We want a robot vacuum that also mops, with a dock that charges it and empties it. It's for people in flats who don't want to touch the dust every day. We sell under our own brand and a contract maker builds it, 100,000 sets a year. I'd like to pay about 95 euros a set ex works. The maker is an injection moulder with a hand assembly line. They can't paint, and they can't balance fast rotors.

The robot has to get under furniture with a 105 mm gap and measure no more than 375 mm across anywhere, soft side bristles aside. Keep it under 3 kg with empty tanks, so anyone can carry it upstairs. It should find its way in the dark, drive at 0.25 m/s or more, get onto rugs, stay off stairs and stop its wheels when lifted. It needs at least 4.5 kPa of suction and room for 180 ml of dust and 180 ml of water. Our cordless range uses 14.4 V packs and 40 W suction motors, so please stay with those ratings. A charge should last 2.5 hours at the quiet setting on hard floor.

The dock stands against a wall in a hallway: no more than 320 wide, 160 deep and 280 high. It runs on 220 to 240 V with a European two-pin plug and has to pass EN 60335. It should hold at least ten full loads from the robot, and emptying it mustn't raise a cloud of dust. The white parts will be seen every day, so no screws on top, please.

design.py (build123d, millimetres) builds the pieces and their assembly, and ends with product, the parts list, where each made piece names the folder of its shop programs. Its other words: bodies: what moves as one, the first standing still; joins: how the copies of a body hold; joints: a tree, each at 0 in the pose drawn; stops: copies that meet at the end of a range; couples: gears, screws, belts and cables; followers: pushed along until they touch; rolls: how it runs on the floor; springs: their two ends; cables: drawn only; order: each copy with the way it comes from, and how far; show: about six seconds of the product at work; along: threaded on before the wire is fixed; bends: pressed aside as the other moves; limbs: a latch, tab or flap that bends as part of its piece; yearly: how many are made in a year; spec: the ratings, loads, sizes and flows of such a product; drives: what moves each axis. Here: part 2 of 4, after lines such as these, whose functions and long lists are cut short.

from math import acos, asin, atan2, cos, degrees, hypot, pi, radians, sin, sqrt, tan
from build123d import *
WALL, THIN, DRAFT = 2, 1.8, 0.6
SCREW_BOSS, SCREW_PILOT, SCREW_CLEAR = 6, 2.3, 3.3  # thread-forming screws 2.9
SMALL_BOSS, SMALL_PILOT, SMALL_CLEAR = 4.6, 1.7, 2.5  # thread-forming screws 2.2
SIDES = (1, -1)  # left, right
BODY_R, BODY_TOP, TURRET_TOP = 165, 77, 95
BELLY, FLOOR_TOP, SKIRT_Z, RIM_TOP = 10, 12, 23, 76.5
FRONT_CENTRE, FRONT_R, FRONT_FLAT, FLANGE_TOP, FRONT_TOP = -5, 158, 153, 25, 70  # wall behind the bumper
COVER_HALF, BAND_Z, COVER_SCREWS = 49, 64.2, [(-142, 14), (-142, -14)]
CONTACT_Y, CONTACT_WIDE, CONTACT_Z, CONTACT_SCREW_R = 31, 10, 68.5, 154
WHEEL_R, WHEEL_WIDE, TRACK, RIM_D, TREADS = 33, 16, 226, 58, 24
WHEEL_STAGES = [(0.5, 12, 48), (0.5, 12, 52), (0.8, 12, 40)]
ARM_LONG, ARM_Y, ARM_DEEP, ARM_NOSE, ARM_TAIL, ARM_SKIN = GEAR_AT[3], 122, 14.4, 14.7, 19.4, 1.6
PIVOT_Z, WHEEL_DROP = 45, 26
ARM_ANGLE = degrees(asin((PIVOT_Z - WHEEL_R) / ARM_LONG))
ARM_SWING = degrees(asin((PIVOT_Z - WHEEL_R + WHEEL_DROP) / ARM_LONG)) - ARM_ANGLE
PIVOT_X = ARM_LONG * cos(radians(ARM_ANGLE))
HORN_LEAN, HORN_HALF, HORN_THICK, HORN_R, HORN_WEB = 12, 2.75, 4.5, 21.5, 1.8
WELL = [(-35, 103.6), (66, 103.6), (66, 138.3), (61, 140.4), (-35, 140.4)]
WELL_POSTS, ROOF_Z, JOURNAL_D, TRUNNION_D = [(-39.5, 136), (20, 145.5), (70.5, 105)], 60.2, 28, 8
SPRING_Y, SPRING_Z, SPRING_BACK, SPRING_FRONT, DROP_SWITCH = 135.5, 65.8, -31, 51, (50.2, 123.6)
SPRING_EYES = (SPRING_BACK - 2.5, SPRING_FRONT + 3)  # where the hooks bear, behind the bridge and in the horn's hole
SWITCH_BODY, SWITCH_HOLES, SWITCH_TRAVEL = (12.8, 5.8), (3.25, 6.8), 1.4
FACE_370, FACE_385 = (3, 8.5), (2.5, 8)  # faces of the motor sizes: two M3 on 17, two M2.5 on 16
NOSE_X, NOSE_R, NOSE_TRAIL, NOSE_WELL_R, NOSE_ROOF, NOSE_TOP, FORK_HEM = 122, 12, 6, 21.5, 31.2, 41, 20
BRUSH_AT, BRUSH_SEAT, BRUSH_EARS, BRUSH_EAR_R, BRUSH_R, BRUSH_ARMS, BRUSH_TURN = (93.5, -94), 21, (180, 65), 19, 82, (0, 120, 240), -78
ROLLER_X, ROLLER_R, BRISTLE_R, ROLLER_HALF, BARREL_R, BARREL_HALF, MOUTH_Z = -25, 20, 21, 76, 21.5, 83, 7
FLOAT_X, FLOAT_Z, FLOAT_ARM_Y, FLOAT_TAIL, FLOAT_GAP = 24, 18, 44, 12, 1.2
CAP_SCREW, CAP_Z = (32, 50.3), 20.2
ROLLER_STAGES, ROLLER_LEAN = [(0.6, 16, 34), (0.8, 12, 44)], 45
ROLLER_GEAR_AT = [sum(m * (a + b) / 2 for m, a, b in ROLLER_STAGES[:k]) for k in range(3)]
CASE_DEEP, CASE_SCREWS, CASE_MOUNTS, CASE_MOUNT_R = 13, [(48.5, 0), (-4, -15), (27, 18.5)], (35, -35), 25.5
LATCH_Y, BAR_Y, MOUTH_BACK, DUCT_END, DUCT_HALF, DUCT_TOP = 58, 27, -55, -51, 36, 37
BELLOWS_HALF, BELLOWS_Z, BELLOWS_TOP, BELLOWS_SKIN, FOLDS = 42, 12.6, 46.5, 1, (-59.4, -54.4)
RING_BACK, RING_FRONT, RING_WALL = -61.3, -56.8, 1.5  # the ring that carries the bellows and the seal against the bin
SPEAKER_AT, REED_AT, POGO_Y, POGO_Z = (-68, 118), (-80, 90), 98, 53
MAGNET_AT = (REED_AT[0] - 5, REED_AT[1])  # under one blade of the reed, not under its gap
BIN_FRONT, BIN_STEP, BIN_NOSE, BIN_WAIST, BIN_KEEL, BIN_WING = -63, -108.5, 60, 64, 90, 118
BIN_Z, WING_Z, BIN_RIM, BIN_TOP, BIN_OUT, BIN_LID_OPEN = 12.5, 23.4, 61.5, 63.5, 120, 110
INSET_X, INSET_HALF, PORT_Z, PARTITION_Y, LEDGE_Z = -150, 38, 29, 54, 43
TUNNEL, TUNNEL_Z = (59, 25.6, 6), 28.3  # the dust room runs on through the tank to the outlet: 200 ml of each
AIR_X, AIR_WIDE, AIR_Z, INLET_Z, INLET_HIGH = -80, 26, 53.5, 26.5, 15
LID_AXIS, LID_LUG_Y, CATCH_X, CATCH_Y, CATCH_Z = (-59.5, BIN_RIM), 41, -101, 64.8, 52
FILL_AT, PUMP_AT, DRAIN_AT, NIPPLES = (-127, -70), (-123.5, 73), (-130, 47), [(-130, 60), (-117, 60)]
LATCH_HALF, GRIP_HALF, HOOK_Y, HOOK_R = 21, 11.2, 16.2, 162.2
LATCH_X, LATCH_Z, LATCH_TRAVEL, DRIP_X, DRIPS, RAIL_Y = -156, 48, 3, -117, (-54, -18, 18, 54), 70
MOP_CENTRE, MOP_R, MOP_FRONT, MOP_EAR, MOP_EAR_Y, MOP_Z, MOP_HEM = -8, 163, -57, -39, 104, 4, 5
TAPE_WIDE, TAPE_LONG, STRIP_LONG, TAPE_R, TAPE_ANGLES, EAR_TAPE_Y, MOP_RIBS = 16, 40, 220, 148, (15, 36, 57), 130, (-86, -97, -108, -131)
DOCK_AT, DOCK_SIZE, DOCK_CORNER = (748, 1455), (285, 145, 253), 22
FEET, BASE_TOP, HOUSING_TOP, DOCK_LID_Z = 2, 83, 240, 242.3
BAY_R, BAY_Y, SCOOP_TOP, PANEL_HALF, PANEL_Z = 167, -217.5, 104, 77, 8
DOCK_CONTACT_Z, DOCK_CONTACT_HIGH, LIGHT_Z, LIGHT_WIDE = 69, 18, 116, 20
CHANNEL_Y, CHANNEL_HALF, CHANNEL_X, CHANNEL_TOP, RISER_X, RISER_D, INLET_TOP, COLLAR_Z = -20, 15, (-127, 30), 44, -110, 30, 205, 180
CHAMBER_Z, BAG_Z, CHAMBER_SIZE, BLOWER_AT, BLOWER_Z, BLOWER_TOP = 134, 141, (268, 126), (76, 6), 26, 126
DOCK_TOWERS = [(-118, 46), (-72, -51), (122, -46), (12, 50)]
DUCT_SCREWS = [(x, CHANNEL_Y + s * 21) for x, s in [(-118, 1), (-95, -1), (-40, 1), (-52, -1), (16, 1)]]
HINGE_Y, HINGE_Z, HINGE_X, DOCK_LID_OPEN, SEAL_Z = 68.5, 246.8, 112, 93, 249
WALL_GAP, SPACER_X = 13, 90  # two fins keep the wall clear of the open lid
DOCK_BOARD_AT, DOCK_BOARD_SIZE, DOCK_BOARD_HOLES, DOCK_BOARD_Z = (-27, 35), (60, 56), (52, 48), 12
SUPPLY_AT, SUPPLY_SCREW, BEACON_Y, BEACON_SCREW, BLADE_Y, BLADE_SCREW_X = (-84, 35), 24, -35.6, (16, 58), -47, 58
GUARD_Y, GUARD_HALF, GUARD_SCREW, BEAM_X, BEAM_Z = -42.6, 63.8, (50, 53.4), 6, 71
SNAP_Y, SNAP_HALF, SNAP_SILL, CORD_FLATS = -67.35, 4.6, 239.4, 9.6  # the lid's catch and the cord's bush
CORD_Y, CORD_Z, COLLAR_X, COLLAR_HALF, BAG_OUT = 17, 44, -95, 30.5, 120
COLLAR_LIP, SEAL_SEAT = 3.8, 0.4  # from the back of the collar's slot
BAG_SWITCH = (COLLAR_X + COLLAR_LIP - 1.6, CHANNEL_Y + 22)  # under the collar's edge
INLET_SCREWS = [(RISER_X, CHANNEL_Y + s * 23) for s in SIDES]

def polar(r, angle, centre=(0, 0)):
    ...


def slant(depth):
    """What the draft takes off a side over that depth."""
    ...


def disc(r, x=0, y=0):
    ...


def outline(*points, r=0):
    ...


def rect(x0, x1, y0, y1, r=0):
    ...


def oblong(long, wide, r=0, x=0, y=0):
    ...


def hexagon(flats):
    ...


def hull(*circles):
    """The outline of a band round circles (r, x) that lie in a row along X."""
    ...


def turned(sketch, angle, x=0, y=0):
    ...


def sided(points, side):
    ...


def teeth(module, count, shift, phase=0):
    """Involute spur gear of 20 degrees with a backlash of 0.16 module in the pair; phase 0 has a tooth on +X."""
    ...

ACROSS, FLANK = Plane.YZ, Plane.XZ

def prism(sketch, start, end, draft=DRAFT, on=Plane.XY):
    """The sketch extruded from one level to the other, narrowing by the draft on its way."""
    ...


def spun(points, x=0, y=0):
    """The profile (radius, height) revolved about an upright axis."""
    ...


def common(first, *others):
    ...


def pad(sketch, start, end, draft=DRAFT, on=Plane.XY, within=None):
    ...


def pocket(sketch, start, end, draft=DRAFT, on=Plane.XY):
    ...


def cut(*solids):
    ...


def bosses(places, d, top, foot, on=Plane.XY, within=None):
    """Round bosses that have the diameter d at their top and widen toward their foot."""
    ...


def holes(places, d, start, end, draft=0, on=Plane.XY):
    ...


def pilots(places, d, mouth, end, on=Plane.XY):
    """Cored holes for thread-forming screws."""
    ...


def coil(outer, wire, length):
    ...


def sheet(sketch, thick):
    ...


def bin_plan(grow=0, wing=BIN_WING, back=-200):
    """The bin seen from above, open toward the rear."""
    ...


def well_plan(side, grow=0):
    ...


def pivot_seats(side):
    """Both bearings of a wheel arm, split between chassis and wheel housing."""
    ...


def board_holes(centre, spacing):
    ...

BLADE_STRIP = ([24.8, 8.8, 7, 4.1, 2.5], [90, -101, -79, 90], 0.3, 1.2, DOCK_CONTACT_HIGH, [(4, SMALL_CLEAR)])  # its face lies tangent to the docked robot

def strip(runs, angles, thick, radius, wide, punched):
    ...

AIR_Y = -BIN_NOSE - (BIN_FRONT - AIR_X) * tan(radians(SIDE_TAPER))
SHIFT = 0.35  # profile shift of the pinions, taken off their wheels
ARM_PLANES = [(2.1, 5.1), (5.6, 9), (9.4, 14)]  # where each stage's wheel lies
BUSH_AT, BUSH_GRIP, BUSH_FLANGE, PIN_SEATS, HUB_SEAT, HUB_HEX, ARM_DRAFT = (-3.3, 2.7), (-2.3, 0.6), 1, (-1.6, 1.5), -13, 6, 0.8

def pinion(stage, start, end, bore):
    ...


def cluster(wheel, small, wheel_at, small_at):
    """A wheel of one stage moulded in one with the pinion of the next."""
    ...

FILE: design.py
def make_axle_gear():
    module, _, count = WHEEL_STAGES[2]
    with BuildPart() as gear:
        pad(teeth(module, count, -SHIFT, 0.5), *ARM_PLANES[2], 0)
        pocket(disc(12.6) - disc(5), ARM_PLANES[2][1], ARM_PLANES[2][0] + 2.2, 1)
        pad(disc(5), ARM_PLANES[2][0], BUSH_AT[1] + 0.2)
        pad(disc(3.89), BUSH_AT[1] + 0.2, BUSH_AT[0] - 0.2, 0)  # 0.22 of play leaves room for the nylon to swell
        pad(hexagon(HUB_HEX), BUSH_AT[0] - 0.2, HUB_SEAT)
        pad(disc(3.5), ARM_PLANES[2][1], ARM_DEEP + ARM_SKIN, 0)
        pocket(disc(2.2), ARM_DEEP + ARM_SKIN, -2)
        pilots([(0, 0)], SCREW_PILOT, HUB_SEAT, -4)
    return gear.part


WHEEL_MID = TRACK / 2 - ARM_Y


def make_wheel_hub():
    inner, outer = WHEEL_MID - WHEEL_WIDE / 2, WHEEL_MID + WHEEL_WIDE / 2
    with BuildPart() as hub:
        add(spun([(0, HUB_SEAT - WALL), (RIM_D / 2 - 2.2, HUB_SEAT - WALL), (RIM_D / 2 - 2.1, inner), (RIM_D / 2 - 0.1, inner), (RIM_D / 2, WHEEL_MID), (RIM_D / 2 - 0.1, outer),
                  (RIM_D / 2 - 2, outer), (RIM_D / 2 - 2.2, HUB_SEAT), (5.4, HUB_SEAT), (5.3, BUSH_AT[0] - 0.2), (0, BUSH_AT[0] - 0.2)]))
        for angle in range(0, 360, 60):
            pad(turned(rect(5, RIM_D / 2 - 1.5, -0.6, 0.6), angle), BUSH_AT[0] - 1, HUB_SEAT - 1, -DRAFT)
        pocket(hexagon(HUB_HEX + 0.15), BUSH_AT[0] - 0.2, HUB_SEAT)
        holes([(0, 0)], SCREW_CLEAR, inner, HUB_SEAT + 1)
    return hub.part


def make_tyre():
    inner, outer = WHEEL_MID - WHEEL_WIDE / 2, WHEEL_MID + WHEEL_WIDE / 2
    with BuildPart() as tyre:
        add(spun([(RIM_D / 2 - 0.1, inner), (WHEEL_R - 2.1, inner), (WHEEL_R - 2, WHEEL_MID), (WHEEL_R - 2.1, outer), (RIM_D / 2 - 0.1, outer), (RIM_D / 2, WHEEL_MID)]))
        lug = rect(WHEEL_R - 3, WHEEL_R + 1, -2.7, 2.7) & disc(WHEEL_R)
        for phase, edge in ((0, inner + 0.3), (0.5, outer - 0.3)):
            block = prism(lug, WHEEL_MID, edge)
            add([block.rotate(Axis.Z, 90 - ARM_ANGLE + 360 * (k + phase) / TREADS) for k in range(TREADS)])
    return tyre.part


def wheel_housing():
    lean = radians(ARM_SWING - HORN_LEAN)
    slot_end = PIVOT_X - (ROOF_Z + THIN - PIVOT_Z) * tan(lean) - HORN_HALF / cos(lean)
    hump = lambda grow: rect(-24 - grow, 24 + grow, WELL[0][1] + 0.3 - grow, ARM_Y + 0.2 + grow)
    with BuildPart() as housing:
        pad(well_plan(1, THIN) + [disc(3.6, x, y) for x, y in WELL_POSTS], PIVOT_Z, PIVOT_Z + WALL)
        pad(well_plan(1, THIN - slant(WALL)), PIVOT_Z + WALL, ROOF_Z + THIN)
        pad(hump(1.6), ROOF_Z + THIN, 2 * WHEEL_R + 3.3)
        pocket(well_plan(1), PIVOT_Z, ROOF_Z)
        pocket(hump(0), ROOF_Z, 2 * WHEEL_R + 1.5)
        cut(prism(disc(200) - disc(FRONT_R - 2.8, FRONT_CENTRE), PIVOT_Z, 80, -DRAFT))
        cut(*pivot_seats(1))
        pocket(rect(PIVOT_X + 3, 80, 135.6, 150), PIVOT_Z, 80, -DRAFT)  # the chassis closes this corner
        pad(rect(-3.8, -1.8, ARM_Y + 2.5, WELL[3][1]), WHEEL_R + ARM_TAIL - 0.04, ROOF_Z + 1, -DRAFT)  # the arm's upper stop
        pad(rect(SPRING_BACK - 5, SPRING_BACK, SPRING_Y - 3, SPRING_Y + 3), SPRING_Z + 1.4, ROOF_Z + 1, -DRAFT)  # the spring's eye goes round this bridge
        pocket(rect(SPRING_BACK - 2.8, SPRING_BACK + 1.2, SPRING_Y - 1.1, SPRING_Y + 1.1), SPRING_Z - 1.4, ROOF_Z - 1, -DRAFT)
        pocket(rect(SPRING_BACK - 6, SPRING_BACK - 2.6, SPRING_Y - 1.1, SPRING_Y + 1.1), ROOF_Z + THIN, SPRING_Z + 2, -DRAFT)
        for side in SIDES:  # pegs that are heat-staked over the drop switch
            pad(disc(0.97, DROP_SWITCH[0] - SWITCH_HOLES[1], DROP_SWITCH[1] + side * SWITCH_HOLES[0]), ROOF_Z + 1, ROOF_Z + THIN + SWITCH_BODY[1] + 1.4, 0)
        pocket(rect(PIVOT_X - 1.2, WELL[1][0] - 0.6, ARM_Y - 0.6, ARM_Y + ARM_DEEP), ROOF_Z + THIN, ROOF_Z - 1, -DRAFT)  # way for the fin
        pocket(rect(slot_end, 62, ARM_Y + ARM_DEEP - HORN_THICK - 0.6, ARM_Y + ARM_DEEP + 0.6), ROOF_Z + THIN, ROOF_Z - 1, -DRAFT)
        holes(WELL_POSTS, SCREW_CLEAR, PIVOT_Z - 1, PIVOT_Z + 3)
    return housing.part


def make_left_wheel_housing():
    return wheel_housing()


def make_right_wheel_housing():
    with BuildPart() as housing:
        add(mirror(wheel_housing(), Plane.XZ, mode=Mode.PRIVATE))
    return housing.part


def make_wheel_spring():
    return coil(6.4, 0.8, SPRING_EYES[1] - SPRING_EYES[0])


# ======== Nose wheel and side brush, about their upright axes
def nose_axle_bore():
    return prism(disc(1.225, -NOSE_TRAIL, NOSE_R), 30, -30, 0, FLANK)


def make_nose_fork():
    roof = 2 * NOSE_R + 2.2
    cheeks = common(prism(outline((-10, 8), (-1, 8), (21, 30), (-20, 30)), 20, -20, 0, FLANK), prism(disc(NOSE_WELL_R - 1.6), 0, 40, 0))  # sloped to ride over a step
    with BuildPart() as fork:
        pad(disc(NOSE_WELL_R - 0.8), FORK_HEM, roof + THIN)
        pad(disc(4.2), roof, NOSE_ROOF - 0.1)
        pocket(disc(NOSE_WELL_R - 2.5), FORK_HEM, roof)
        for side in SIDES:
            pad(rect(-22, 22, side * 7.9, side * 10), 8, roof + 1, -DRAFT, within=cheeks)
        holes([(0, 0)], 3.95, roof - 1, NOSE_ROOF)
        cut(nose_axle_bore())
    return fork.part


def make_nose_wheel():
    with BuildPart() as wheel:
        with BuildSketch(Plane.XZ):
            with BuildLine():
                ThreePointArc((NOSE_R - 1.8, -7.2), (NOSE_R, 0), (NOSE_R - 1.8, 7.2))
                Polyline((NOSE_R - 1.8, 7.2), (8.6, 7.2), (8.4, 1), (3.3, 1), (3.2, 7.4), (1.45, 7.4), (1.35, 0), (1.45, -7.4), (3.2, -7.4), (3.3, -1), (8.4, -1), (8.6, -7.2), (NOSE_R - 1.8, -7.2))
            make_face()
        revolve(axis=Axis.Z)
    return wheel.part


STEM = (4, 7, 1.4, 19.2, 3.2, NOSE_TOP + 0.15 - 2 * NOSE_R - 2.2)  # shank, head, head height, length, groove for DIN 6799 3.2 and its place


def make_nose_stem():
    d, head, high, long, groove, at = STEM
    with BuildPart() as stem:
        add(spun([(0, -high), (head / 2, -high), (head / 2, 0), (d / 2, 0), (d / 2, at), (groove / 2, at), (groove / 2, at + 0.65), (d / 2, at + 0.65), (d / 2, long - 0.4), (d / 2 - 0.4, long), (0, long)]))
    return stem.part


TUFT_Z, TUFT_D, TUFT_ROOT, ARM_END, BRUSH_SHAFT = 5.6, 2, 23, 31, (6, 10.5)


def make_side_brush():
    with BuildPart() as brush:
        add(spun([(0, TUFT_Z - 2.2), (9.6, TUFT_Z - 2.2), (11, TUFT_Z), (10.9, 16), (9.2, 16), (9.05, TUFT_Z), (5.45, TUFT_Z), (5.3, 17), (0, 17)]))
        for angle in BRUSH_ARMS:
            arm = turned(outline((9.3, -3), (ARM_END, -2.1), (ARM_END, 2.1), (9.3, 3)), angle)
            pad(arm, TUFT_Z, TUFT_Z + 1.9, 3)
            pad(arm, TUFT_Z, TUFT_Z - 1.9, 3)
            cut(prism(disc(TUFT_D / 2, 0, TUFT_Z), TUFT_ROOT, ARM_END + 1, 0, ACROSS).rotate(Axis.Z, angle))
        pocket(oblong(BRUSH_SHAFT[0] + 0.2, BRUSH_SHAFT[0] + 0.2), BRUSH_SHAFT[1], 18, -DRAFT)
        holes([(0, 0)], 6.6, TUFT_Z - 2.2, BRUSH_SHAFT[1] - ARM_SKIN, DRAFT)
        holes([(0, 0)], SCREW_CLEAR, 0, BRUSH_SHAFT[1] + 1)
    return brush.part


# ======== Roller unit. The gear case's X runs from the roller to the motor, its Z to the left
ROLLER_PLANES = [(2.3, 7.3), (7.8, 12.4)]
BEARING, BEARING_FLANGE, BEARING_BOSS = (12, 18, 4), (19.5, 0.8), 10.8  # F6701


def case_mounts():
    return [polar(CASE_MOUNT_R, ROLLER_LEAN - a, (ROLLER_X, ROLLER_R)) for a in CASE_MOUNTS]


def barrel(r):
    """An arch about the roller whose legs splay down to the mouth."""
    arch = disc(r, ROLLER_X, ROLLER_R) & rect(-100, 100, ROLLER_R + 0.4, 100)
    top, foot = sqrt(r * r - 0.16), r + 0.2
    return arch + outline((ROLLER_X - top, ROLLER_R + 0.4), (ROLLER_X - foot, MOUTH_Z), (ROLLER_X + foot, MOUTH_Z), (ROLLER_X + top, ROLLER_R + 0.4))


def roller_outlet():
    return prism(rect(2 - DUCT_HALF, DUCT_HALF - 2, FLOAT_Z + 0.3, DUCT_TOP - WALL), DUCT_END, ROLLER_X - 12, DRAFT, ACROSS)


def roller_end_cores():
    return [prism(disc(BEARING_BOSS + 0.1, ROLLER_X, ROLLER_R), -BARREL_HALF, 3.5 - BARREL_HALF, 0, FLANK),
            *[prism(disc(SCREW_PILOT / 2, *p), -BARREL_HALF, 9 - BARREL_HALF, DRAFT, FLANK) for p in case_mounts()]]


def make_roller_housing():
    outer = BARREL_R + THIN
    ends = prism(rect(-100, 100, -BARREL_HALF, 200), FLOAT_Z, 60) + prism(rect(-100, 100, -BARREL_HALF, 200), FLOAT_Z, 0)
    with BuildPart() as housing:
        add(common(prism(barrel(outer) & rect(-100, 100, FLOAT_Z, 100), 100, -BARREL_HALF, 0, FLANK), ends))
        add(common(prism(rect(ROLLER_X - outer - 0.05, ROLLER_X + outer + 0.05, -BARREL_HALF, 100), FLOAT_Z, MOUTH_Z), prism(rect(-100, 100, -100, BARREL_HALF), 0, 30, 0)))
        pad(rect(ROLLER_X - 26, ROLLER_X + 26, -BARREL_HALF + 4, BARREL_HALF - 4) + rect(DUCT_END, ROLLER_X, -DUCT_HALF, DUCT_HALF), FLOAT_Z, FLOAT_Z - WALL)
        pad(rect(DUCT_END, ROLLER_X - 8, -DUCT_HALF, DUCT_HALF), FLOAT_Z, DUCT_TOP)
        for side in SIDES:
            arm = rect(ROLLER_X + 22, FLOAT_X + 1.5, side * (FLOAT_ARM_Y - 3), side * (FLOAT_ARM_Y + 3))
            pad(arm, FLOAT_Z, FLOAT_Z - WALL)
            pad(arm, FLOAT_Z, CAP_Z - FLOAT_GAP)
            pad(disc(2, FLOAT_X, FLOAT_Z), -side * (FLOAT_ARM_Y - 3), -side * (FLOAT_ARM_Y + 7), 0, FLANK)
        for x, z in case_mounts():
            foot = FLOAT_Z if z < 30 else z - 3
            pad(disc(3, x, z) + outline((x - 3, z), (x - 3.1, foot), (x + 3.1, foot), (x + 3, z)), -BARREL_HALF, 11 - BARREL_HALF, 0, FLANK)
        cut(common(prism(barrel(BARREL_R), 100, -100, 0, FLANK), prism(oblong(200, 2 * BARREL_HALF - 3.6), MOUTH_Z - 1, 60)))
        pocket(oblong(12.5, 8, x=ROLLER_X, y=-BARREL_HALF), MOUTH_Z - 1, ROLLER_R + 6.1)  # seat of the bearing cap
        cut(roller_outlet(), *roller_end_cores())
    return housing.part


def case_plan(grow=0):
    return hull((13.2 + grow, 0), (21 + grow, ROLLER_GEAR_AT[1]), (14 + grow, ROLLER_GEAR_AT[2]))


def make_roller_gear_case():
    with BuildPart() as case:
        pad(case_plan() + [disc(2.5, *p) for p in CASE_SCREWS[1:]], CASE_DEEP, 0)
        pad(disc(BEARING_BOSS), 0, -WALL)  # pilot in the housing
        pocket(case_plan(-THIN) - [disc(2.4, *p) for p in CASE_SCREWS], CASE_DEEP, THIN)
        bosses([(ROLLER_GEAR_AT[1], 0)], 6, ROLLER_PLANES[0][0] - 0.2, 1)
        holes([(0, 0)], BEARING[1] - 0.06, -WALL, 3)
        holes([(0, 0)], BEARING_FLANGE[0] + 0.3, BEARING[2] - WALL - BEARING_FLANGE[1], 3)
        holes([(ROLLER_GEAR_AT[1], 0)], 1.97, -1, 3)
        holes([(ROLLER_GEAR_AT[2], 0)], 10.2, -1, 3)
        holes([(ROLLER_GEAR_AT[2], s * FACE_385[1]) for s in SIDES], 2.8, -1, 3)
        holes([polar(CASE_MOUNT_R, a) for a in CASE_MOUNTS], SCREW_CLEAR, -1, 3)
        pilots(CASE_SCREWS, SMALL_PILOT, CASE_DEEP, 2)
    return case.part


def make_roller_gear_cover():
    with BuildPart() as cover:
        pad(case_plan() + [disc(2.5, *p) for p in CASE_SCREWS[1:]], CASE_DEEP, CASE_DEEP + ARM_SKIN)
        pad((case_plan(-THIN - 0.15) - case_plan(-THIN - 1.2)) & rect(-20, -5, -8, 8), CASE_DEEP, CASE_DEEP - 1.2)
        bosses([(-7, 0)], 3, ROLLER_PLANES[0][1] + 0.25, CASE_DEEP + 1)  # keeps the socket gear in
        pad(disc(3, ROLLER_GEAR_AT[1]), CASE_DEEP + ARM_SKIN, CASE_DEEP + 2.6)
        holes([(ROLLER_GEAR_AT[1], 0)], 2.05, CASE_DEEP - 1, CASE_DEEP + 1.4)
        holes(CASE_SCREWS, SMALL_CLEAR, CASE_DEEP - 1, CASE_DEEP + 3)
    return cover.part


def make_roller_pinion():
    return pinion(ROLLER_STAGES[1], ROLLER_PLANES[1][0] - 0.1, ROLLER_PLANES[1][1] + 0.1, 2.25)


def make_roller_cluster_gear():
    return cluster(*ROLLER_STAGES[::-1], ROLLER_PLANES[1], (ROLLER_PLANES[0][0], ROLLER_PLANES[1][0]))


def make_socket_gear():
    module, _, count = ROLLER_STAGES[0]
    with BuildPart() as gear:
        pad(teeth(module, count, -SHIFT, 0.5), *ROLLER_PLANES[0], 0)
        pad(disc(BEARING[0] / 2 + 0.02), ROLLER_PLANES[0][0], -WALL, 0)
        pad(disc(6.6), ROLLER_PLANES[0][0], BEARING[2] - WALL, 0)
        pocket(oblong(7, 7), -WALL, 3.9)
    return gear.part


CORE_R, CORE_HEX, SLOT_WIDE, SLOT_R = 11, 12, 2, 8.5


def core_section():
    return disc(CORE_R) - hexagon(CORE_HEX) - [turned(rect(SLOT_R, 12, -SLOT_WIDE / 2, SLOT_WIDE / 2), a) for a in range(0, 360, 90)]


def make_roller_core():
    with BuildPart() as core:
        extrude(core_section(), amount=ROLLER_HALF, both=True)
    return core.part


def make_roller_drive_cap():
    with BuildPart() as cap:
        pad(disc(15), 0, WALL)
        pad(hexagon(CORE_HEX - 0.06), 0, -8)
        pad(disc(5.8), WALL, 3.9)
        pad(oblong(6.9, 6.9), 3.9, 6.4)
        pad(oblong(6.8, 6.8), 6.4, 10.3, 9)  # lets the roller swing out of its socket
        pocket(disc(4), -8, 1.8)
        pocket(disc(1.4), 1.8, 8.6)
    return cap.part


def make_roller_idle_cap():
    with BuildPart() as cap:
        pad(disc(15), 0, WALL)
        pad(hexagon(CORE_HEX - 0.06), 0, -8)
        pocket(disc(4.4) - disc(3.1), -8, -3)
        holes([(0, 0)], 2.95, WALL, -4)
    return cap.part


def make_bearing_cap():
    with BuildPart() as cap:
        pad(disc(12), 3.1, 4.4)  # hair guard
        pad(oblong(12, 12, 1), 4.4, 9.6)
        pad(disc(3.4), 3.1, WALL + 0.3)
        pocket(oblong(9, 9, 0.5) - disc(3.1), 9.6, 5)
        pocket(disc(1.65), WALL, 8.3)
    return cap.part


def make_roller_blade():
    return sheet(rect(SLOT_R, ROLLER_R - 0.1, -ROLLER_HALF, ROLLER_HALF) - [oblong(20, 4, x=CORE_R + 11, y=s * BAR_Y) for s in SIDES], SLOT_WIDE)


def make_roller_cover():
    low = MOUTH_Z - WALL
    with BuildPart() as cover:
        pad(rect(ROLLER_X - 28.2, ROLLER_X + 28.2, -BARREL_HALF - 3, BARREL_HALF - 0.5, 2), MOUTH_Z, low, 10)
        for side in SIDES:  # finger lips: lifting one frees its end with about 11 N
            pad(oblong(12, 18, 3, ROLLER_X + 30.4, side * LATCH_Y), MOUTH_Z, low, 10)
        for y0, y1 in [(-ROLLER_HALF - 3, -BAR_Y - 0.9), (0.9 - BAR_Y, BAR_Y - 0.9), (BAR_Y + 0.9, ROLLER_HALF + 3)]:
            pocket(rect(ROLLER_X - 17.5, ROLLER_X + 17.5, y0, y1), MOUTH_Z, low - 1)
        pad(oblong(11, 1.8, x=ROLLER_X, y=0.8 - BARREL_HALF), MOUTH_Z, ROLLER_R - 6.1)  # holds the bearing cap
        for way in SIDES:
            latch = [(26.3, MOUTH_Z), (27.8, MOUTH_Z), (27.3, FLOAT_Z + 3.6), (26.5, FLOAT_Z + 3.6), (25.45, FLOAT_Z + 1), (25.4, FLOAT_Z + 0.7), (26.15, FLOAT_Z - 0.15)]  # ramps: it comes off at a pull of about 20 N
            for y in (LATCH_Y, -LATCH_Y):
                pad(outline(*[(ROLLER_X + way * x, z) for x, z in latch]), -y - 6, -y + 6, 0, FLANK, prism(oblong(200, 10, y=y), MOUTH_Z, 30))
                pocket(rect(ROLLER_X + way * 24.4, ROLLER_X + way * 26.3, y - 5.4, y + 5.4), MOUTH_Z, low - 1, -DRAFT)
    return cover.part


SCRAPER_SECTION = [(-5.5, 5), (0, 5), (0, 3.8), (-1.2, 0.3), (-2, 0.3), (-2, 3.8), (-5.5, 3.8)]


def make_scraper():
    with BuildPart() as scraper:
        pad(outline(*SCRAPER_SECTION), -ROLLER_HALF, ROLLER_HALF, 0, FLANK)
    return scraper.part


def bellows_plan(share, grow=0):
    """A leg of the bellows, from the duct's bore (0) out to the ring (1). The folds are widest on top, where the duct rises 7.5."""
    half, low, high = (a + share * (b - a) for a, b in [(DUCT_HALF - WALL, BELLOWS_HALF), (FLOAT_Z + 0.3, BELLOWS_Z), (DUCT_TOP - WALL, BELLOWS_TOP)])
    return rect(-half - grow, half + grow, low - grow, high + grow)


def make_bellows():
    """Two rolling folds of 30 Shore A; the inner leg is cemented into the roller's duct and the outer into the ring."""
    (back, front), skin = FOLDS, BELLOWS_SKIN
    with BuildPart() as bellows:
        for share, start, end in [(0, DUCT_END + 3.8, back), (0.5, back, front), (1, front, RING_BACK + RING_WALL - 0.1)]:
            pad(bellows_plan(share) - bellows_plan(share, -skin), start, end, 0, ACROSS)
        pad(bellows_plan(0.5) - bellows_plan(0, -skin), back, back + skin, 0, ACROSS)
        pad(bellows_plan(1) - bellows_plan(0.5, -skin), front, front - skin, 0, ACROSS)
    return bellows.part


def make_bellows_ring():
    with BuildPart() as ring:
        pad(bellows_plan(1, RING_WALL), RING_BACK, RING_FRONT, DRAFT, ACROSS)
        pocket(bellows_plan(1, 0.08), RING_FRONT, RING_BACK + RING_WALL - 0.1, DRAFT, ACROSS)
        pocket(bellows_plan(1, -4), RING_FRONT, RING_BACK - 1, DRAFT, ACROSS)
    return ring.part


def make_inlet_seal():
    """The bin squeezes it by a third, and it stays tight when the bin lies back on its hooks."""
    return sheet(bellows_plan(1) - bellows_plan(1, -4), 3)


def make_pivot_cap():
    with BuildPart() as cap:
        pad(rect(FLOAT_X - FLOAT_TAIL - CAP_SCREW[0], 3.6, -8, 8), 0, WALL)
        holes([(0, 0)], SCREW_CLEAR, -1, 3)
    return cap.part


# ======== Bin, tank and mop
def bin_top_plan(inset):
    return (bin_plan(-inset) & disc(BODY_R - inset)) - rect(-200, INSET_X + inset, -INSET_HALF - inset, INSET_HALF + inset)


def bin_form(inset):
    """The bin's outside, or with an inset the room in it."""
    keel = spun([(0, BIN_Z + inset), (152 - inset / 4, BIN_Z + inset), (BODY_R + 2, 19.8 + inset * 1.2), (BODY_R + 2, 80), (0, 80)])
    waist = prism(oblong(400, 2 * (BIN_KEEL - inset)), WING_Z + inset, 0) + prism(oblong(400, 400), WING_Z + inset, 80, 0)
    return common(prism(bin_top_plan(inset), BIN_RIM, BIN_Z - 1), keel, waist)


def dust_plan(inset, r=None):
    half = [(BIN_FRONT - inset, BIN_NOSE - inset), (BIN_STEP - 2.3 + inset, BIN_WAIST + 0.2 - inset)]
    return outline(*half, *sided(half, -1)[::-1], r=r or 5 - inset)


def bin_inlet():
    return prism(oblong(2 * DUCT_HALF - 4, INLET_HIGH, 2, y=INLET_Z), BIN_FRONT + 1, BIN_FRONT - 5, DRAFT, ACROSS)


def tunnel(grow, start, end):
    wide, high, r = TUNNEL
    return prism(oblong(wide + 2 * grow, high + 2 * grow, r + grow, y=TUNNEL_Z), start, end, DRAFT, ACROSS)


def tunnel_core():
    return tunnel(0, INSET_X - 1, BIN_STEP + 3)


def lid_pin_bores(d):
    return [prism(disc(d / 2, *LID_AXIS), -s * (LID_LUG_Y - 3), -s * (LID_LUG_Y + 10), 0, FLANK) for s in SIDES]


def make_bin_body():
    room, back = bin_form(WALL), BIN_STEP - 2.4
    with BuildPart() as body:
        add(bin_form(0))
        pad(rect(CATCH_X - 5, CATCH_X + 5, BIN_NOSE, CATCH_Y), BIN_RIM, CATCH_Z)  # ledge for the lid's catch
        cut(common(room, prism(rect(-200, back, -200, PARTITION_Y), BIN_RIM, 0)))  # water
        cut(common(room, prism(rect(-200, back, PARTITION_Y + 1.6, 200), BIN_RIM, 0)))  # pump
        arch = prism(oblong(TUNNEL[0] + 5, 2 * (TUNNEL_Z + TUNNEL[1] / 2 + THIN), TUNNEL[2] + 2.5), INSET_X, BIN_STEP, 0, ACROSS)
        pad(rect(INSET_X + 1, back + 0.8, -TUNNEL[0] / 2 - 2.1, TUNNEL[0] / 2 + 2.1), BIN_Z + 1, BIN_RIM, within=arch)  # in one with the tank, so that no seam lies under water
        pocket(dust_plan(THIN), BIN_RIM, LEDGE_Z)
        pocket(dust_plan(2.9), LEDGE_Z, BIN_Z + WALL)
        pad(disc(9.7, *PUMP_AT), BIN_Z + 1, 20)
        holes([PUMP_AT], 16.3, 21, BIN_Z + WALL, DRAFT)
        bosses(NIPPLES, 3, 20, BIN_Z + 1)  # silicone tube 2 x 3 is stretched over them
        holes(NIPPLES, 1.5, BIN_Z, 21, DRAFT)
        holes([DRAIN_AT, *sided([DRAIN_AT], -1)], 2.4, BIN_Z - 1, BIN_Z + 3)
        for side in SIDES:
            lug = disc(2.4, *LID_AXIS) + outline((BIN_FRONT - 1.2, BIN_RIM), (BIN_FRONT - 1.2, BIN_RIM - 3.4), (LID_AXIS[0], BIN_RIM - 2.3), LID_AXIS)
            pad(lug, -side * (LID_LUG_Y - 2), -side * (LID_LUG_Y + 2), 0, FLANK)
        pocket(oblong(AIR_WIDE, 8, x=AIR_X, y=AIR_Y), BIN_RIM, AIR_Z)
        pocket(oblong(8, 14.2, x=BIN_STEP - 1, y=POGO_Y), BIN_RIM, POGO_Z)
        cut(bin_inlet(), tunnel_core(), *lid_pin_bores(2.04))
    return body.part


def make_tank_top():
    plan = bin_top_plan(0) & rect(-200, BIN_STEP - 1.2, -200, 200)
    recess = lambda grow: turned(disc(10.8 + grow) + rect(-4.5 - grow, 4.5 + grow, 0, 21 + grow), 0, *FILL_AT)  # with room for a nail at the plug's tab
    with BuildPart() as top:
        pad(plan, BIN_RIM, BIN_TOP)
        pad((bin_top_plan(WALL + 0.2) - bin_top_plan(WALL + 1.4)) & rect(-200, BIN_STEP - 4, -200, -INSET_HALF - 6), BIN_RIM, BIN_RIM - 1.5)  # locates it for welding
        pad((bin_top_plan(WALL + 0.2) - bin_top_plan(WALL + 1.4)) & rect(-200, BIN_STEP - 9, PARTITION_Y + 6, 200), BIN_RIM, BIN_RIM - 1.5)
        pad(recess(1.6), BIN_RIM, BIN_RIM - 2.2)
        pocket(recess(0), BIN_TOP, BIN_RIM - 0.2)
        holes([FILL_AT], 14, BIN_TOP, BIN_RIM - 3)
    return top.part


def make_fill_plug():
    with BuildPart() as plug:
        add(spun([(0, 2), (10.3, 2), (10.3, 0), (7.25, 0), (7.25, -2), (7.7, -2.2), (6.6, -4.5), (5.2, -4.5), (5.2, 0), (0, 0)]))
        pad(rect(-3.5, 3.5, 9, 15), 0, 2, 0)
        holes([(0, 0)], 0.6, -1, 3)  # lets air in as the pump draws; surface tension keeps the water back
    return plug.part


def make_bin_lid():
    tail = turned(rect(BIN_FRONT - LID_AXIS[0] - slant(4), -1, -5, 0), BIN_LID_OPEN, *LID_AXIS)  # meets the bin when the lid is open
    knuckle = disc(2.4, *LID_AXIS) + rect(BIN_FRONT - 1, LID_AXIS[0], BIN_RIM, BIN_TOP) + tail
    with BuildPart() as lid:
        pad(bin_plan(0) & rect(BIN_STEP - 0.9, 0, -BIN_WAIST, BIN_WAIST), BIN_RIM, BIN_TOP)
        for side in SIDES:
            pad(knuckle, -side * (LID_LUG_Y + 2.15), -side * (LID_LUG_Y + 6.3), 0, FLANK)
        cut(*lid_pin_bores(2.2))
        pad(rect(CATCH_X - 6.5, CATCH_X + 6.5, BIN_NOSE, CATCH_Y + 1.6), BIN_RIM, BIN_TOP)
        pocket(rect(CATCH_X - 4.3, CATCH_X + 4.3, CATCH_Y - 1.1, CATCH_Y + 0.2), BIN_RIM, BIN_TOP + 1, -DRAFT)
        catch = [(0.2, BIN_RIM), (1.5, BIN_RIM), (1.3, CATCH_Z - 5.5), (0.4, CATCH_Z - 5.5), (0.3, CATCH_Z - 2.8), (-0.75, CATCH_Z - 0.9), (-0.8, CATCH_Z - 0.05), (0.1, CATCH_Z - 0.05)]  # a square hook; a finger draws its tail out with 8 N
        pad(outline(*[(CATCH_Y + y, z) for y, z in catch]), CATCH_X - 5, CATCH_X + 5, 0, ACROSS, prism(oblong(8, 400, x=CATCH_X), BIN_RIM, 40))
    return lid.part


def make_lid_gasket():
    return sheet(dust_plan(WALL + 0.1) - dust_plan(WALL + 3.1, 1) - air_notch(), 2)


def air_notch():
    return oblong(AIR_WIDE - 2, 10, x=AIR_X - 1, y=AIR_Y + 1)


FRAME_TOP, FILTER_BAY, FILTER_PLAN = BIN_RIM - 1.4, 35, (BIN_STEP + 1.8, BIN_FRONT - 4.1, 4 - BIN_NOSE, BIN_NOSE - 4, 2)


def make_filter_frame():
    with BuildPart() as frame:
        pad(dust_plan(WALL), FRAME_TOP, LEDGE_Z)
        pocket(dust_plan(WALL + 1.4), FRAME_TOP, AIR_Z)
        pocket(rect(*FILTER_PLAN), AIR_Z, LEDGE_Z + 1.5)
        for k in (-1, 0, 1):
            pocket(oblong(33, FILTER_BAY - 3, 2, (BIN_FRONT + BIN_STEP - 2.3) / 2, k * FILTER_BAY), LEDGE_Z + 2, LEDGE_Z - 1)
        pocket(air_notch(), FRAME_TOP + 1, AIR_Z)
    return frame.part


def filter_plan(play=0.15):
    x0, x1, y0, y1, r = FILTER_PLAN
    return rect(x0 + play, x1 - play, y0 + play, y1 - play, r - play)


def make_sponge_filter():
    return sheet(filter_plan(), 3)

def make_inlet_flap():
    return sheet(oblong(2 * DUCT_HALF, INLET_HIGH + 7, 2), 0.5)


def make_outlet_flap():
    """Thick enough not to be drawn in by the robot's fan, and narrow enough to swing into the dock's nozzle."""
    return sheet(oblong(49, 22.4, 5), 1.5)


def make_dust_outlet():
    block = lambda inset: prism(rect(inset + 0.2 - INSET_HALF, INSET_HALF - 0.2 - inset, BIN_Z + inset, BIN_TOP - inset), INSET_X - 0.55, -170, DRAFT, ACROSS)
    with BuildPart() as outlet:
        add(common(block(0), prism(disc(BODY_R), 0, 80, 0)))
        cut(common(block(THIN), prism(disc(BODY_R - WALL), 0, 80, 0)))
        pad(oblong(61, 27.6, 7.5, y=PORT_Z), INSET_X - 0.55, -170, -DRAFT, ACROSS, prism(disc(BODY_R - 1), 0, 80, 0))
        add(tunnel(-0.1, INSET_X - 1, INSET_X + 10))  # spigot
        cut(tunnel(-1.7, INSET_X + 10, INSET_X - 0.55))
        pocket(oblong(57.6, 24.2, 5.8, y=PORT_Z), INSET_X - 2.2, -170, -DRAFT, ACROSS)
        pocket(oblong(44, 16, 4, y=PORT_Z), INSET_X - 2.3, INSET_X, DRAFT, ACROSS)
        for side in SIDES:  # guides of the latch
            pad(rect(side * (LATCH_HALF + 0.3), side * (LATCH_HALF + 1.6), PORT_Z + 13, BIN_TOP - 1), INSET_X - 0.55, -170, -DRAFT, ACROSS, prism(disc(BODY_R - 1), 0, 80, 0))
        cut(common(prism(rect(-HOOK_Y - 2, HOOK_Y + 2, BIN_RIM - 0.5, 70), INSET_X, -170, DRAFT, ACROSS), prism(disc(BODY_R - WALL), 0, 80, 0)))  # way for the hooks
        pocket(rect(-GRIP_HALF, GRIP_HALF, LATCH_Z - LATCH_TRAVEL, 70), 4 - BODY_R, -170, -DRAFT, ACROSS)  # finger window
    return outlet.part


def make_bin_latch():
    """A finger goes into its cup, presses it down and draws the bin out by the lip."""
    top = BIN_TOP - THIN - 0.15
    hook = spun([(HOOK_R, top), (HOOK_R - 0.05, BAND_Z + 2.3), (HOOK_R - 0.9, BAND_Z + 2.3), (HOOK_R - 6.4, BIN_TOP - 0.2), (HOOK_R - 6.45, top)])
    with BuildPart() as latch:
        pad(disc(BODY_R - WALL - 0.15) & rect(-170, INSET_X - 0.05, -LATCH_HALF, LATCH_HALF), LATCH_Z, top)
        pocket(rect(-170, INSET_X - 1.9, -GRIP_HALF, GRIP_HALF), top + 1, LATCH_Z + WALL)
        pad((disc(BODY_R - 0.4) - disc(BODY_R - 2.6)) & rect(-170, 0, 0.5 - GRIP_HALF, GRIP_HALF - 0.5), LATCH_Z, LATCH_Z + 3.6)
        for side in SIDES:
            pad(rect(-170, INSET_X, side * HOOK_Y - 1.5, side * HOOK_Y + 1.5), top, 70, within=hook)
        holes([(LATCH_X, s * HOOK_Y) for s in SIDES], 6.7, LATCH_Z, top - THIN, DRAFT)  # hold the springs
    return latch.part


LATCH_SPRING = (PORT_Z + 13.85, BIN_TOP - 2 * THIN - 0.15)


def make_latch_spring():
    return coil(6, 0.5, LATCH_SPRING[1] - LATCH_SPRING[0])


MANIFOLD_Z, MANIFOLD_BACK, CLICK_AT = 9, -147, (-138, 0)


def make_manifold():
    """One channel leads from the drains on both sides of the tunnel to the pump, the other from the pump to the four drip holes."""
    channel = lambda grow: rect(DRIP_X - 2.2 - grow, DRIP_X + 2.2 + grow, DRIPS[0] - 3 - grow, NIPPLES[1][1] + 3 + grow, 2 + grow)
    drain = lambda grow: rect(DRAIN_AT[0] - 1.8 - grow, DRAIN_AT[0] + 1.8 + grow, -DRAIN_AT[1] - 2 - grow, NIPPLES[0][1] + 2 + grow, 1.6 + grow)
    with BuildPart() as manifold:
        pad(rect(MANIFOLD_BACK, BIN_STEP - 3, -RAIL_Y, RAIL_Y) & disc(150), MANIFOLD_Z, MANIFOLD_Z + 1.6)
        pad(channel(1.5) + drain(1.5), MANIFOLD_Z + 1.6, BIN_Z)
        pocket(channel(0) + drain(0), BIN_Z, MANIFOLD_Z + 1.6)
        holes([(DRIP_X, y) for y in DRIPS], 1.2, MANIFOLD_Z - 1, BIN_Z)
        pocket(oblong(4.2, 9, x=CLICK_AT[0]), MANIFOLD_Z - 1, BIN_Z)
    return manifold.part


def mop_plan(inset):
    plan = (disc(MOP_R - inset, MOP_CENTRE) & rect(-200, MOP_EAR - inset, -200, 200)) - rect(MOP_FRONT - inset, 0, -MOP_EAR_Y - inset, MOP_EAR_Y + inset)
    return plan.fillet_2d(max(9 - inset, 3), [v for v in plan.vertices() if abs(v.Y) > 140])


def make_mop_bracket():
    top = MOP_Z + THIN
    with BuildPart() as bracket:
        pad(mop_plan(MOP_HEM), MOP_Z, BELLY - 0.4)
        pocket(mop_plan(MOP_HEM + THIN), BELLY, top)
        bosses([(DRIP_X, y) for y in DRIPS], 8, MANIFOLD_Z - 0.2, top - 1)
        bosses([MAGNET_AT], 9, BELLY - 1, top - 1)
        holes([MAGNET_AT], 6.05, BELLY, BELLY - 4)
        for x in MOP_RIBS:  # as high as the tapes, to press the cloth between them
            pad(oblong(3, 400, x=x) & disc(TAPE_R - TAPE_WIDE / 2 - 2, MOP_CENTRE), MOP_Z, MOP_Z - 1)
        holes([(DRIP_X, y) for y in DRIPS], 4.6, BELLY, MOP_Z - 1, DRAFT)
        for side in SIDES:  # hooks that slide onto the manifold's edges
            hook = [(RAIL_Y + 0.3, top), (RAIL_Y + 2.2, top), (RAIL_Y + 2.1, BIN_Z - 0.3), (RAIL_Y - 2.2, BIN_Z - 0.3), (RAIL_Y - 2.25, MANIFOLD_Z + 1.8), (RAIL_Y + 0.3, MANIFOLD_Z + 1.8)]
            pad(outline(*[(side * y, z) for y, z in hook]), -130, -110, 0, ACROSS, prism(rect(-127, -113, -100, 100), top, 20))
            pocket(rect(-127.5, -112.5, side * (RAIL_Y - 3), side * (RAIL_Y + 0.3)), top, MOP_Z - 1, -DRAFT)
            pocket(rect(CLICK_AT[0] - 18, CLICK_AT[0] + 4, side * 6, side * 7.5), top + 1, MOP_Z - 1)
            pad(oblong(1.6, 10, x=MANIFOLD_BACK - 1, y=side * 18), MANIFOLD_Z + 2.4, top - 1, -DRAFT)  # forward stop
            pad(oblong(6, 1.6, x=MANIFOLD_BACK + 5, y=side * 30), MANIFOLD_Z - 0.1, top - 1, -DRAFT)  # keeps the bracket level on its hooks
        pocket(rect(CLICK_AT[0] + 2.5, CLICK_AT[0] + 4, -7, 7), top + 1, MOP_Z - 1)
        click = [(-3.5, top), (-3.4, MANIFOLD_Z - 1.4), (-1, MANIFOLD_Z + 1), (-0.4, MANIFOLD_Z + 1), (2.3, MANIFOLD_Z - 1), (2.4, top)]  # lets go at a pull of about 15 N
        pad(outline(*[(CLICK_AT[0] + x, z) for x, z in click]), -4, 4, 0, FLANK, prism(oblong(400, 6), top, 20))
    return bracket.part


def make_mop_cloth():
    return sheet(mop_plan(0), MOP_Z - 1)


# ======== Dock
def dock_plan(z, inset=0):
    """The dock's outline at a height: it widens toward the lid by the draft."""
    less = slant(HOUSING_TOP - z) + 0.2 + inset
    return oblong(DOCK_SIZE[0] - 2 * less, DOCK_SIZE[1] - 2 * less, DOCK_CORNER - less)


def bay(grow=0):
    return disc(BAY_R + grow, 0, BAY_Y)


def bay_face(x, grow=0):
    return BAY_Y + sqrt((BAY_R + grow) ** 2 - x * x)


def channel_plan(grow):
    return rect(CHANNEL_X[0] - grow, CHANNEL_X[1] + grow, CHANNEL_Y - CHANNEL_HALF - grow, CHANNEL_Y + CHANNEL_HALF + grow, 3 + grow)


def duct_cover_plan(grow):
    return channel_plan(3 + grow) + [disc(4.6 + grow, x, y) for x, y in DUCT_SCREWS]


def riser_plan(inset):
    return disc(RISER_D / 2 - inset, RISER_X, CHANNEL_Y)


def nozzle_tube(grow, start, end):
    return prism(oblong(52 + 2 * grow, 20 + 2 * grow, 3 + grow, y=PORT_Z), -start, -end, DRAFT, FLANK)


def base_front_core():
    return nozzle_tube(1.75, CHANNEL_Y - CHANNEL_HALF - 5, CHANNEL_Y - CHANNEL_HALF + 2)


def base_end_cores():
    """Exhaust slots in one end, and in the other the cord's hole with two flats."""
    wall = DOCK_SIZE[0] / 2
    return [*[prism(oblong(64, 3, 1.4, BLOWER_AT[1], 22 + 6 * k), wall, wall - 6, DRAFT, ACROSS) for k in range(8)], prism(disc(5.5, CORD_Y, CORD_Z) & oblong(CORD_FLATS + 0.1, 20, 0, CORD_Y, CORD_Z), -wall, 6 - wall, 0, ACROSS)]


def make_dock_base():
    floor = FEET + WALL
    board_posts, supply_posts = board_holes(DOCK_BOARD_AT, DOCK_BOARD_HOLES), [(SUPPLY_AT[0], SUPPLY_AT[1] + s * SUPPLY_SCREW) for s in SIDES]
    inside = prism(dock_plan(BASE_TOP, 1) - bay(1), BASE_TOP, FEET + 1) + prism(oblong(400, 200), BASE_TOP, 200, 0)
    with BuildPart() as base:
        pad(dock_plan(BASE_TOP) - bay(), BASE_TOP, FEET)
        for side in SIDES:  # fins that rest against the wall
            pad(rect(side * SPACER_X - 1.2, side * SPACER_X + 1.2, 60, DOCK_SIZE[1] / 2 + WALL_GAP), BASE_TOP, BASE_TOP - 30)
        pocket(dock_plan(BASE_TOP, 2.3) - bay(2.3), BASE_TOP, floor)
        pocket(rect(-PANEL_HALF - 0.2, PANEL_HALF + 0.2, -80, -45), BASE_TOP + 1, PANEL_Z)
        for side in SIDES:  # ribs behind the panel's wings
            pad(rect(side * (PANEL_HALF + 1.5), side * (PANEL_HALF + 3.3), -63.2, -55), BASE_TOP - 20, floor - 1, -DRAFT)
        for x, y in [(s * 100, t * 67) for s in SIDES for t in SIDES]:  # tongues that locate the housing
            pad(oblong(12, 2.2, x=x, y=y + 0.2 * y / 67), BASE_TOP + 3, floor - 1, -DRAFT, within=inside)
        pad(bay(7.5), floor + WALL, floor - 1, -DRAFT, within=inside)  # the mop's hem slips under the bay
        pocket(bay(5.5), FEET, floor)
        # suction channel, open underneath
        pad(duct_cover_plan(WALL), floor + WALL, floor - 1, -DRAFT)
        pad(channel_plan(WALL), CHANNEL_TOP, floor - 1, -DRAFT)
        pad(riser_plan(1.65), CHANNEL_TOP, CHANNEL_TOP + 8)
        pad(disc(24, *BLOWER_AT) - disc(22, *BLOWER_AT), floor - 1, BLOWER_Z - 6)
        bosses(DOCK_TOWERS, 14, CHAMBER_Z - 14, floor - 1)
        bosses(DOCK_TOWERS, SCREW_BOSS + 1, CHAMBER_Z - WALL, CHAMBER_Z - 14)
        bosses(DUCT_SCREWS, SMALL_BOSS, 12, floor - 1)
        bosses(board_posts + supply_posts, SCREW_BOSS, DOCK_BOARD_Z + 2, floor - 1)
        pocket(duct_cover_plan(0.3), FEET, floor + 0.2)
        pocket(channel_plan(0), CHANNEL_TOP - WALL, FEET, -DRAFT)
        pocket(riser_plan(3.2), CHANNEL_TOP - 3, CHANNEL_TOP + 9)
        holes(DOCK_TOWERS, 10.4, CHAMBER_Z - 16, FEET, -DRAFT)
        pilots(DOCK_TOWERS, SCREW_PILOT, CHAMBER_Z - WALL, CHAMBER_Z - 14)
        pilots(DUCT_SCREWS, SMALL_PILOT, floor + 0.2, 10.4)
        pilots(board_posts + supply_posts, SCREW_PILOT, DOCK_BOARD_Z + 2, floor)
        cut(base_front_core(), *base_end_cores())
    return base.part


def make_duct_cover():
    with BuildPart() as cover:
        pad(duct_cover_plan(0), FEET + WALL + 0.2, FEET + 0.4)
        pad(channel_plan(0.1) - channel_plan(-1.1), FEET + WALL + 0.2, FEET + 4)
        holes(DUCT_SCREWS, SMALL_CLEAR, FEET, FEET + 3)
    return cover.part


def make_sensor_panel():
    """The hollow black face; infrared passes through it."""
    foot = PANEL_HALF - slant(BASE_TOP - PANEL_Z)
    block = prism(outline((-foot, PANEL_Z), (foot, PANEL_Z), (PANEL_HALF, BASE_TOP), (-PANEL_HALF, BASE_TOP)), 48, 75, DRAFT, FLANK)
    skin = prism(bay(WALL) + [rect(s * (PANEL_HALF - 5), s * 90, -80, -63.9) for s in SIDES] - bay(), 0, 100, 0)
    behind = prism(rect(-100, 100, -80, 0) - bay(1), 0, 100, 0)
    blades, guard = [(s * BLADE_SCREW_X, DOCK_CONTACT_Z) for s in SIDES], [(s * GUARD_SCREW[0], GUARD_SCREW[1]) for s in SIDES]
    with BuildPart() as panel:
        add(common(block, skin))
        for side in SIDES:  # wings
            pad(rect(side * (PANEL_HALF - 2), side * (PANEL_HALF + 3.4), PANEL_Z + 2, BASE_TOP - 21), 63.9, 65.7, DRAFT, FLANK)
        bosses(blades, SMALL_BOSS, -BLADE_Y, 70, FLANK, behind)
        bosses(guard, SMALL_BOSS, -GUARD_Y, 70, FLANK, behind)
        pocket(rect(-42, 42, PANEL_Z + 2, 50, 11), 47, 70, DRAFT, FLANK)
        for side in SIDES:
            pocket(oblong(CONTACT_WIDE + 2.4, DOCK_CONTACT_HIGH + 2, 2, side * CONTACT_Y, DOCK_CONTACT_Z), 49, 60, DRAFT, FLANK)
        pilots(blades, SMALL_PILOT + 0.25, -BLADE_Y, -BLADE_Y + 10, FLANK)
        pilots(guard, SMALL_PILOT + 0.25, -GUARD_Y, -GUARD_Y + 12, FLANK)
    return panel.part


def make_contact_guard():
    """Shuts each contact in a box, away from the mains, and stops its blade before it yields. Its two tunnels cut the beacon's light
    into a left and a right beam that overlap by 4 degrees on the centre line"""
    face, back = -GUARD_Y, -GUARD_Y - THIN
    behind = prism(rect(-100, 100, -80, 0) - bay(WALL + 0.2), 0, 100, 0)
    beacon = [(s * BEACON_SCREW[0], BEACON_SCREW[1]) for s in SIDES]
    low, high = DOCK_CONTACT_Z - DOCK_CONTACT_HIGH / 2 - 1.4, DOCK_CONTACT_Z + DOCK_CONTACT_HIGH / 2 + 1.4
    box = lambda side, grow: rect(side * (CONTACT_Y - 9.6 - grow), side * (GUARD_HALF - 1.4 + grow), low - grow, high + grow)
    beam = lambda side, grow: rect(side * (BEAM_X - 0.8 - grow), side * (BEAM_X + 9 + grow), BEAM_Z - 3 - grow, BEAM_Z + 3 + grow)
    with BuildPart() as guard:
        pad(rect(-GUARD_HALF, GUARD_HALF, GUARD_SCREW[1] - 3.4, high + 1.4), face, back, DRAFT, FLANK)
        bosses(beacon, SMALL_BOSS, -BEACON_Y, back, FLANK)
        for side in SIDES:
            pad(box(side, 1.4) - box(side, 0), face, 64, DRAFT, FLANK, behind)
            pad(beam(side, 1.3), face, 52, DRAFT, FLANK, behind)
            pad(beam(side, 1.3), back, WALL - BEACON_Y, DRAFT, FLANK)
            pocket(beam(side, 0), 50, -BEACON_Y, DRAFT, FLANK)
            pocket(oblong(2.4, 4, x=side * BLADE_SCREW_X, y=low - 0.7), 64, face + 1, DRAFT, FLANK)  # way for the lead
        pilots(beacon, SMALL_PILOT, -BEACON_Y, face + 0.5, FLANK)
        holes([(s * GUARD_SCREW[0], GUARD_SCREW[1]) for s in SIDES], SMALL_CLEAR, back - 1, face + 1, 0, FLANK)
    return guard.part


NOZZLE_FACE = -46


def make_nozzle():
    with BuildPart() as nozzle:
        pad(rect(-45, 45, PANEL_Z + 0.3, 52.5, 8), -NOZZLE_FACE, -NOZZLE_FACE - WALL, DRAFT, FLANK)
        add(nozzle_tube(1.65, NOZZLE_FACE + WALL, CHANNEL_Y - CHANNEL_HALF))
        for side in SIDES:
            pad(oblong(2.6, 14, x=side * 28.3, y=PORT_Z), -NOZZLE_FACE - WALL, CHANNEL_HALF + WALL + 0.3 - CHANNEL_Y, DRAFT, FLANK)
            pad(oblong(WALL, 24, x=side * 43.6, y=PORT_Z), -NOZZLE_FACE, -bay_face(42.6, WALL + 0.1), DRAFT, FLANK)
        cut(nozzle_tube(0, NOZZLE_FACE - 0.1, CHANNEL_Y))
    return nozzle.part


def make_nozzle_seal():
    with BuildPart() as seal:
        pad(rect(-36.5, 36.5, 13, 46, 8), -NOZZLE_FACE, 60, 4, FLANK)
        pocket(oblong(52, 20, 3, y=PORT_Z), -NOZZLE_FACE, 61, -8, FLANK)
        pocket(bay(-3), 0, 60, 0)
    return seal.part


def make_dock_contact():
    return strip(*BLADE_STRIP)


def scoop(grow):
    """The hollow over the robot's back, which runs out above it."""
    return spun([(0, BASE_TOP - 1), (BAY_R + grow, BASE_TOP - 1), (BAY_R - 0.2 + grow, 97 + grow / 2), (BAY_R - 3 + grow * 0.6, 100.5 + grow), (140, SCOOP_TOP + 1.5 + grow), (0, SCOOP_TOP + 1.5 + grow)], 0, BAY_Y)


def light_slot():
    return prism(oblong(LIGHT_WIDE, 2.6, 1.2, y=LIGHT_Z), 73, 67, 0, FLANK)


def make_dock_housing():
    with BuildPart() as housing:
        pad(dock_plan(HOUSING_TOP), HOUSING_TOP, BASE_TOP)
        cut(scoop(0))
        cut(prism(dock_plan(HOUSING_TOP, 2.2), HOUSING_TOP, BASE_TOP - 0.5) - scoop(2.2))
        cut(light_slot())
    return housing.part


GUIDE_WALL = slant(HOUSING_TOP - LIGHT_Z) + 0.2 - DOCK_SIZE[1] / 2


def make_light_guide():
    wall = GUIDE_WALL
    with BuildPart() as guide:
        pad(oblong(LIGHT_WIDE - 0.1, 2.5, 1.15, y=LIGHT_Z), -wall - 2.25, -wall, 0, FLANK)
        pad(oblong(LIGHT_WIDE + 5, 6, 1, y=LIGHT_Z), -wall - 2.25, -wall - 3.8, DRAFT, FLANK)
        pad(oblong(12, 3, y=LIGHT_Z), -wall - 3.8, -BEACON_Y + 2.5, DRAFT, FLANK)
    return guide.part


def hinge_bores(d):
    return [prism(disc(d / 2, HINGE_Y, HINGE_Z), s * (HINGE_X - 10), s * 150, 0, ACROSS) for s in SIDES]


def make_bag_chamber():
    tub = lambda grow: oblong(CHAMBER_SIZE[0] + 2 * grow, CHAMBER_SIZE[1] + 2 * grow, 14 + grow)
    lug = disc(3, HINGE_Y, HINGE_Z) + outline((HINGE_Y - 3, HINGE_Z), (HINGE_Y - 3.1, HOUSING_TOP), (HINGE_Y + 3.08, HOUSING_TOP), (HINGE_Y + 3, HINGE_Z))
    with BuildPart() as chamber:
        pad(dock_plan(HOUSING_TOP, 1), HOUSING_TOP, HOUSING_TOP + WALL)
        pad(tub(0), HOUSING_TOP, CHAMBER_Z - WALL)
        pad(tub(0.2), HOUSING_TOP + WALL, SEAL_Z)  # sealing rim
        pad(dock_plan(HOUSING_TOP, 2.45) - dock_plan(HOUSING_TOP, 3.9), HOUSING_TOP, HOUSING_TOP - 3)
        pad(disc(54.6, *BLOWER_AT) - disc(53, *BLOWER_AT), CHAMBER_Z - WALL, CHAMBER_Z - 12)
        pad(riser_plan(1.75), CHAMBER_Z - WALL, CHAMBER_Z - 10)
        bosses(INLET_SCREWS, SCREW_BOSS, CHAMBER_Z - 10, CHAMBER_Z - WALL)
        for k in range(10):  # ribs that bear the suction
            pad(oblong(3, DOCK_SIZE[1] - 6.8, x=24 * (k - 4.5)), HOUSING_TOP, CHAMBER_Z - WALL, 0.5)
        for k in (-1, 0, 1):
            pad(oblong(DOCK_SIZE[0] - 6.8, 3, y=28 * k), HOUSING_TOP, CHAMBER_Z - WALL, 0.5)
        for x in (-48, -12):
            pad(oblong(1.6, CHAMBER_SIZE[1] - 4, x=x), CHAMBER_Z - WALL, CHAMBER_Z - 9)
        pocket(rect(-SNAP_HALF - 0.6, SNAP_HALF + 0.6, SNAP_Y - 0.5, SNAP_Y + 3.2), HOUSING_TOP + WALL + 1, HOUSING_TOP)  # slot and nose for the lid's catch
        nose = [(-1.4, HOUSING_TOP + WALL), (-0.2, HOUSING_TOP + WALL), (0.8, HOUSING_TOP + 0.3), (0.8, HOUSING_TOP), (-0.2, SNAP_SILL - 0.25), (-1.4, SNAP_SILL - 0.25)]
        pad(outline(*[(SNAP_Y + y, z) for y, z in nose]), 2 - SNAP_HALF, SNAP_HALF - 2, 0, ACROSS)
        pocket(tub(-THIN), SEAL_Z, CHAMBER_Z)
        for side in SIDES:
            pad(lug, side * (HINGE_X - 2), side * (HINGE_X + 2), 0, ACROSS)
        for y in range(-34, 44, 15):  # ribs that keep the bag off the floor, so that the air reaches the filter
            pad(rect(-80, 124, y - 0.6, y + 0.6) - disc(34, *BLOWER_AT), BAG_Z, CHAMBER_Z - 1, -DRAFT)
        pad(oblong(9, 16, x=BAG_SWITCH[0], y=BAG_SWITCH[1]), CHAMBER_Z - WALL, CHAMBER_Z - 4)
        pocket(oblong(5.9, 12.9, x=BAG_SWITCH[0], y=BAG_SWITCH[1]), CHAMBER_Z, CHAMBER_Z - 5, -DRAFT)
        pocket(disc(31.3, *BLOWER_AT), CHAMBER_Z + 1, CHAMBER_Z - 0.5)
        holes([BLOWER_AT], 52, CHAMBER_Z, CHAMBER_Z - 3)
        pocket(riser_plan(3.4), CHAMBER_Z + 1, CHAMBER_Z - 11)
        pilots(INLET_SCREWS, SCREW_PILOT, CHAMBER_Z, CHAMBER_Z - 8.5)
        holes(DOCK_TOWERS, SCREW_CLEAR, CHAMBER_Z + 1, CHAMBER_Z - 3)
        cut(*hinge_bores(2.95))
    return chamber.part


def make_metal_filter():
    slots = [oblong(2 * sqrt(26 ** 2 - (abs(y) + 1) ** 2), 2, 0.9, y=y) for y in range(-24, 25, 4)]
    return sheet(disc(31) - slots, 0.5)


def make_riser():
    with BuildPart() as riser:
        extrude(disc(RISER_D / 2) - disc(RISER_D / 2 - 1.5), amount=CHAMBER_Z - WALL - CHANNEL_TOP - 0.4)
    return riser.part


COLLAR_FOOT = Pos(COLLAR_X + COLLAR_LIP, 0, CHAMBER_Z + WALL)
SLOT = COLLAR_FOOT * Rot(0, DRAFT, 0) * COLLAR_FOOT.inverse()  # collar, seal and seat lean with the slot's drafted lips


def inlet_port():
    return prism(oblong(21, 36, 6, CHANNEL_Y, COLLAR_Z), COLLAR_X + 2, RISER_X + 8, DRAFT, ACROSS)


def make_collar_seal():
    return sheet(oblong(33, 47, 5) - oblong(21, 36, 5), 2)
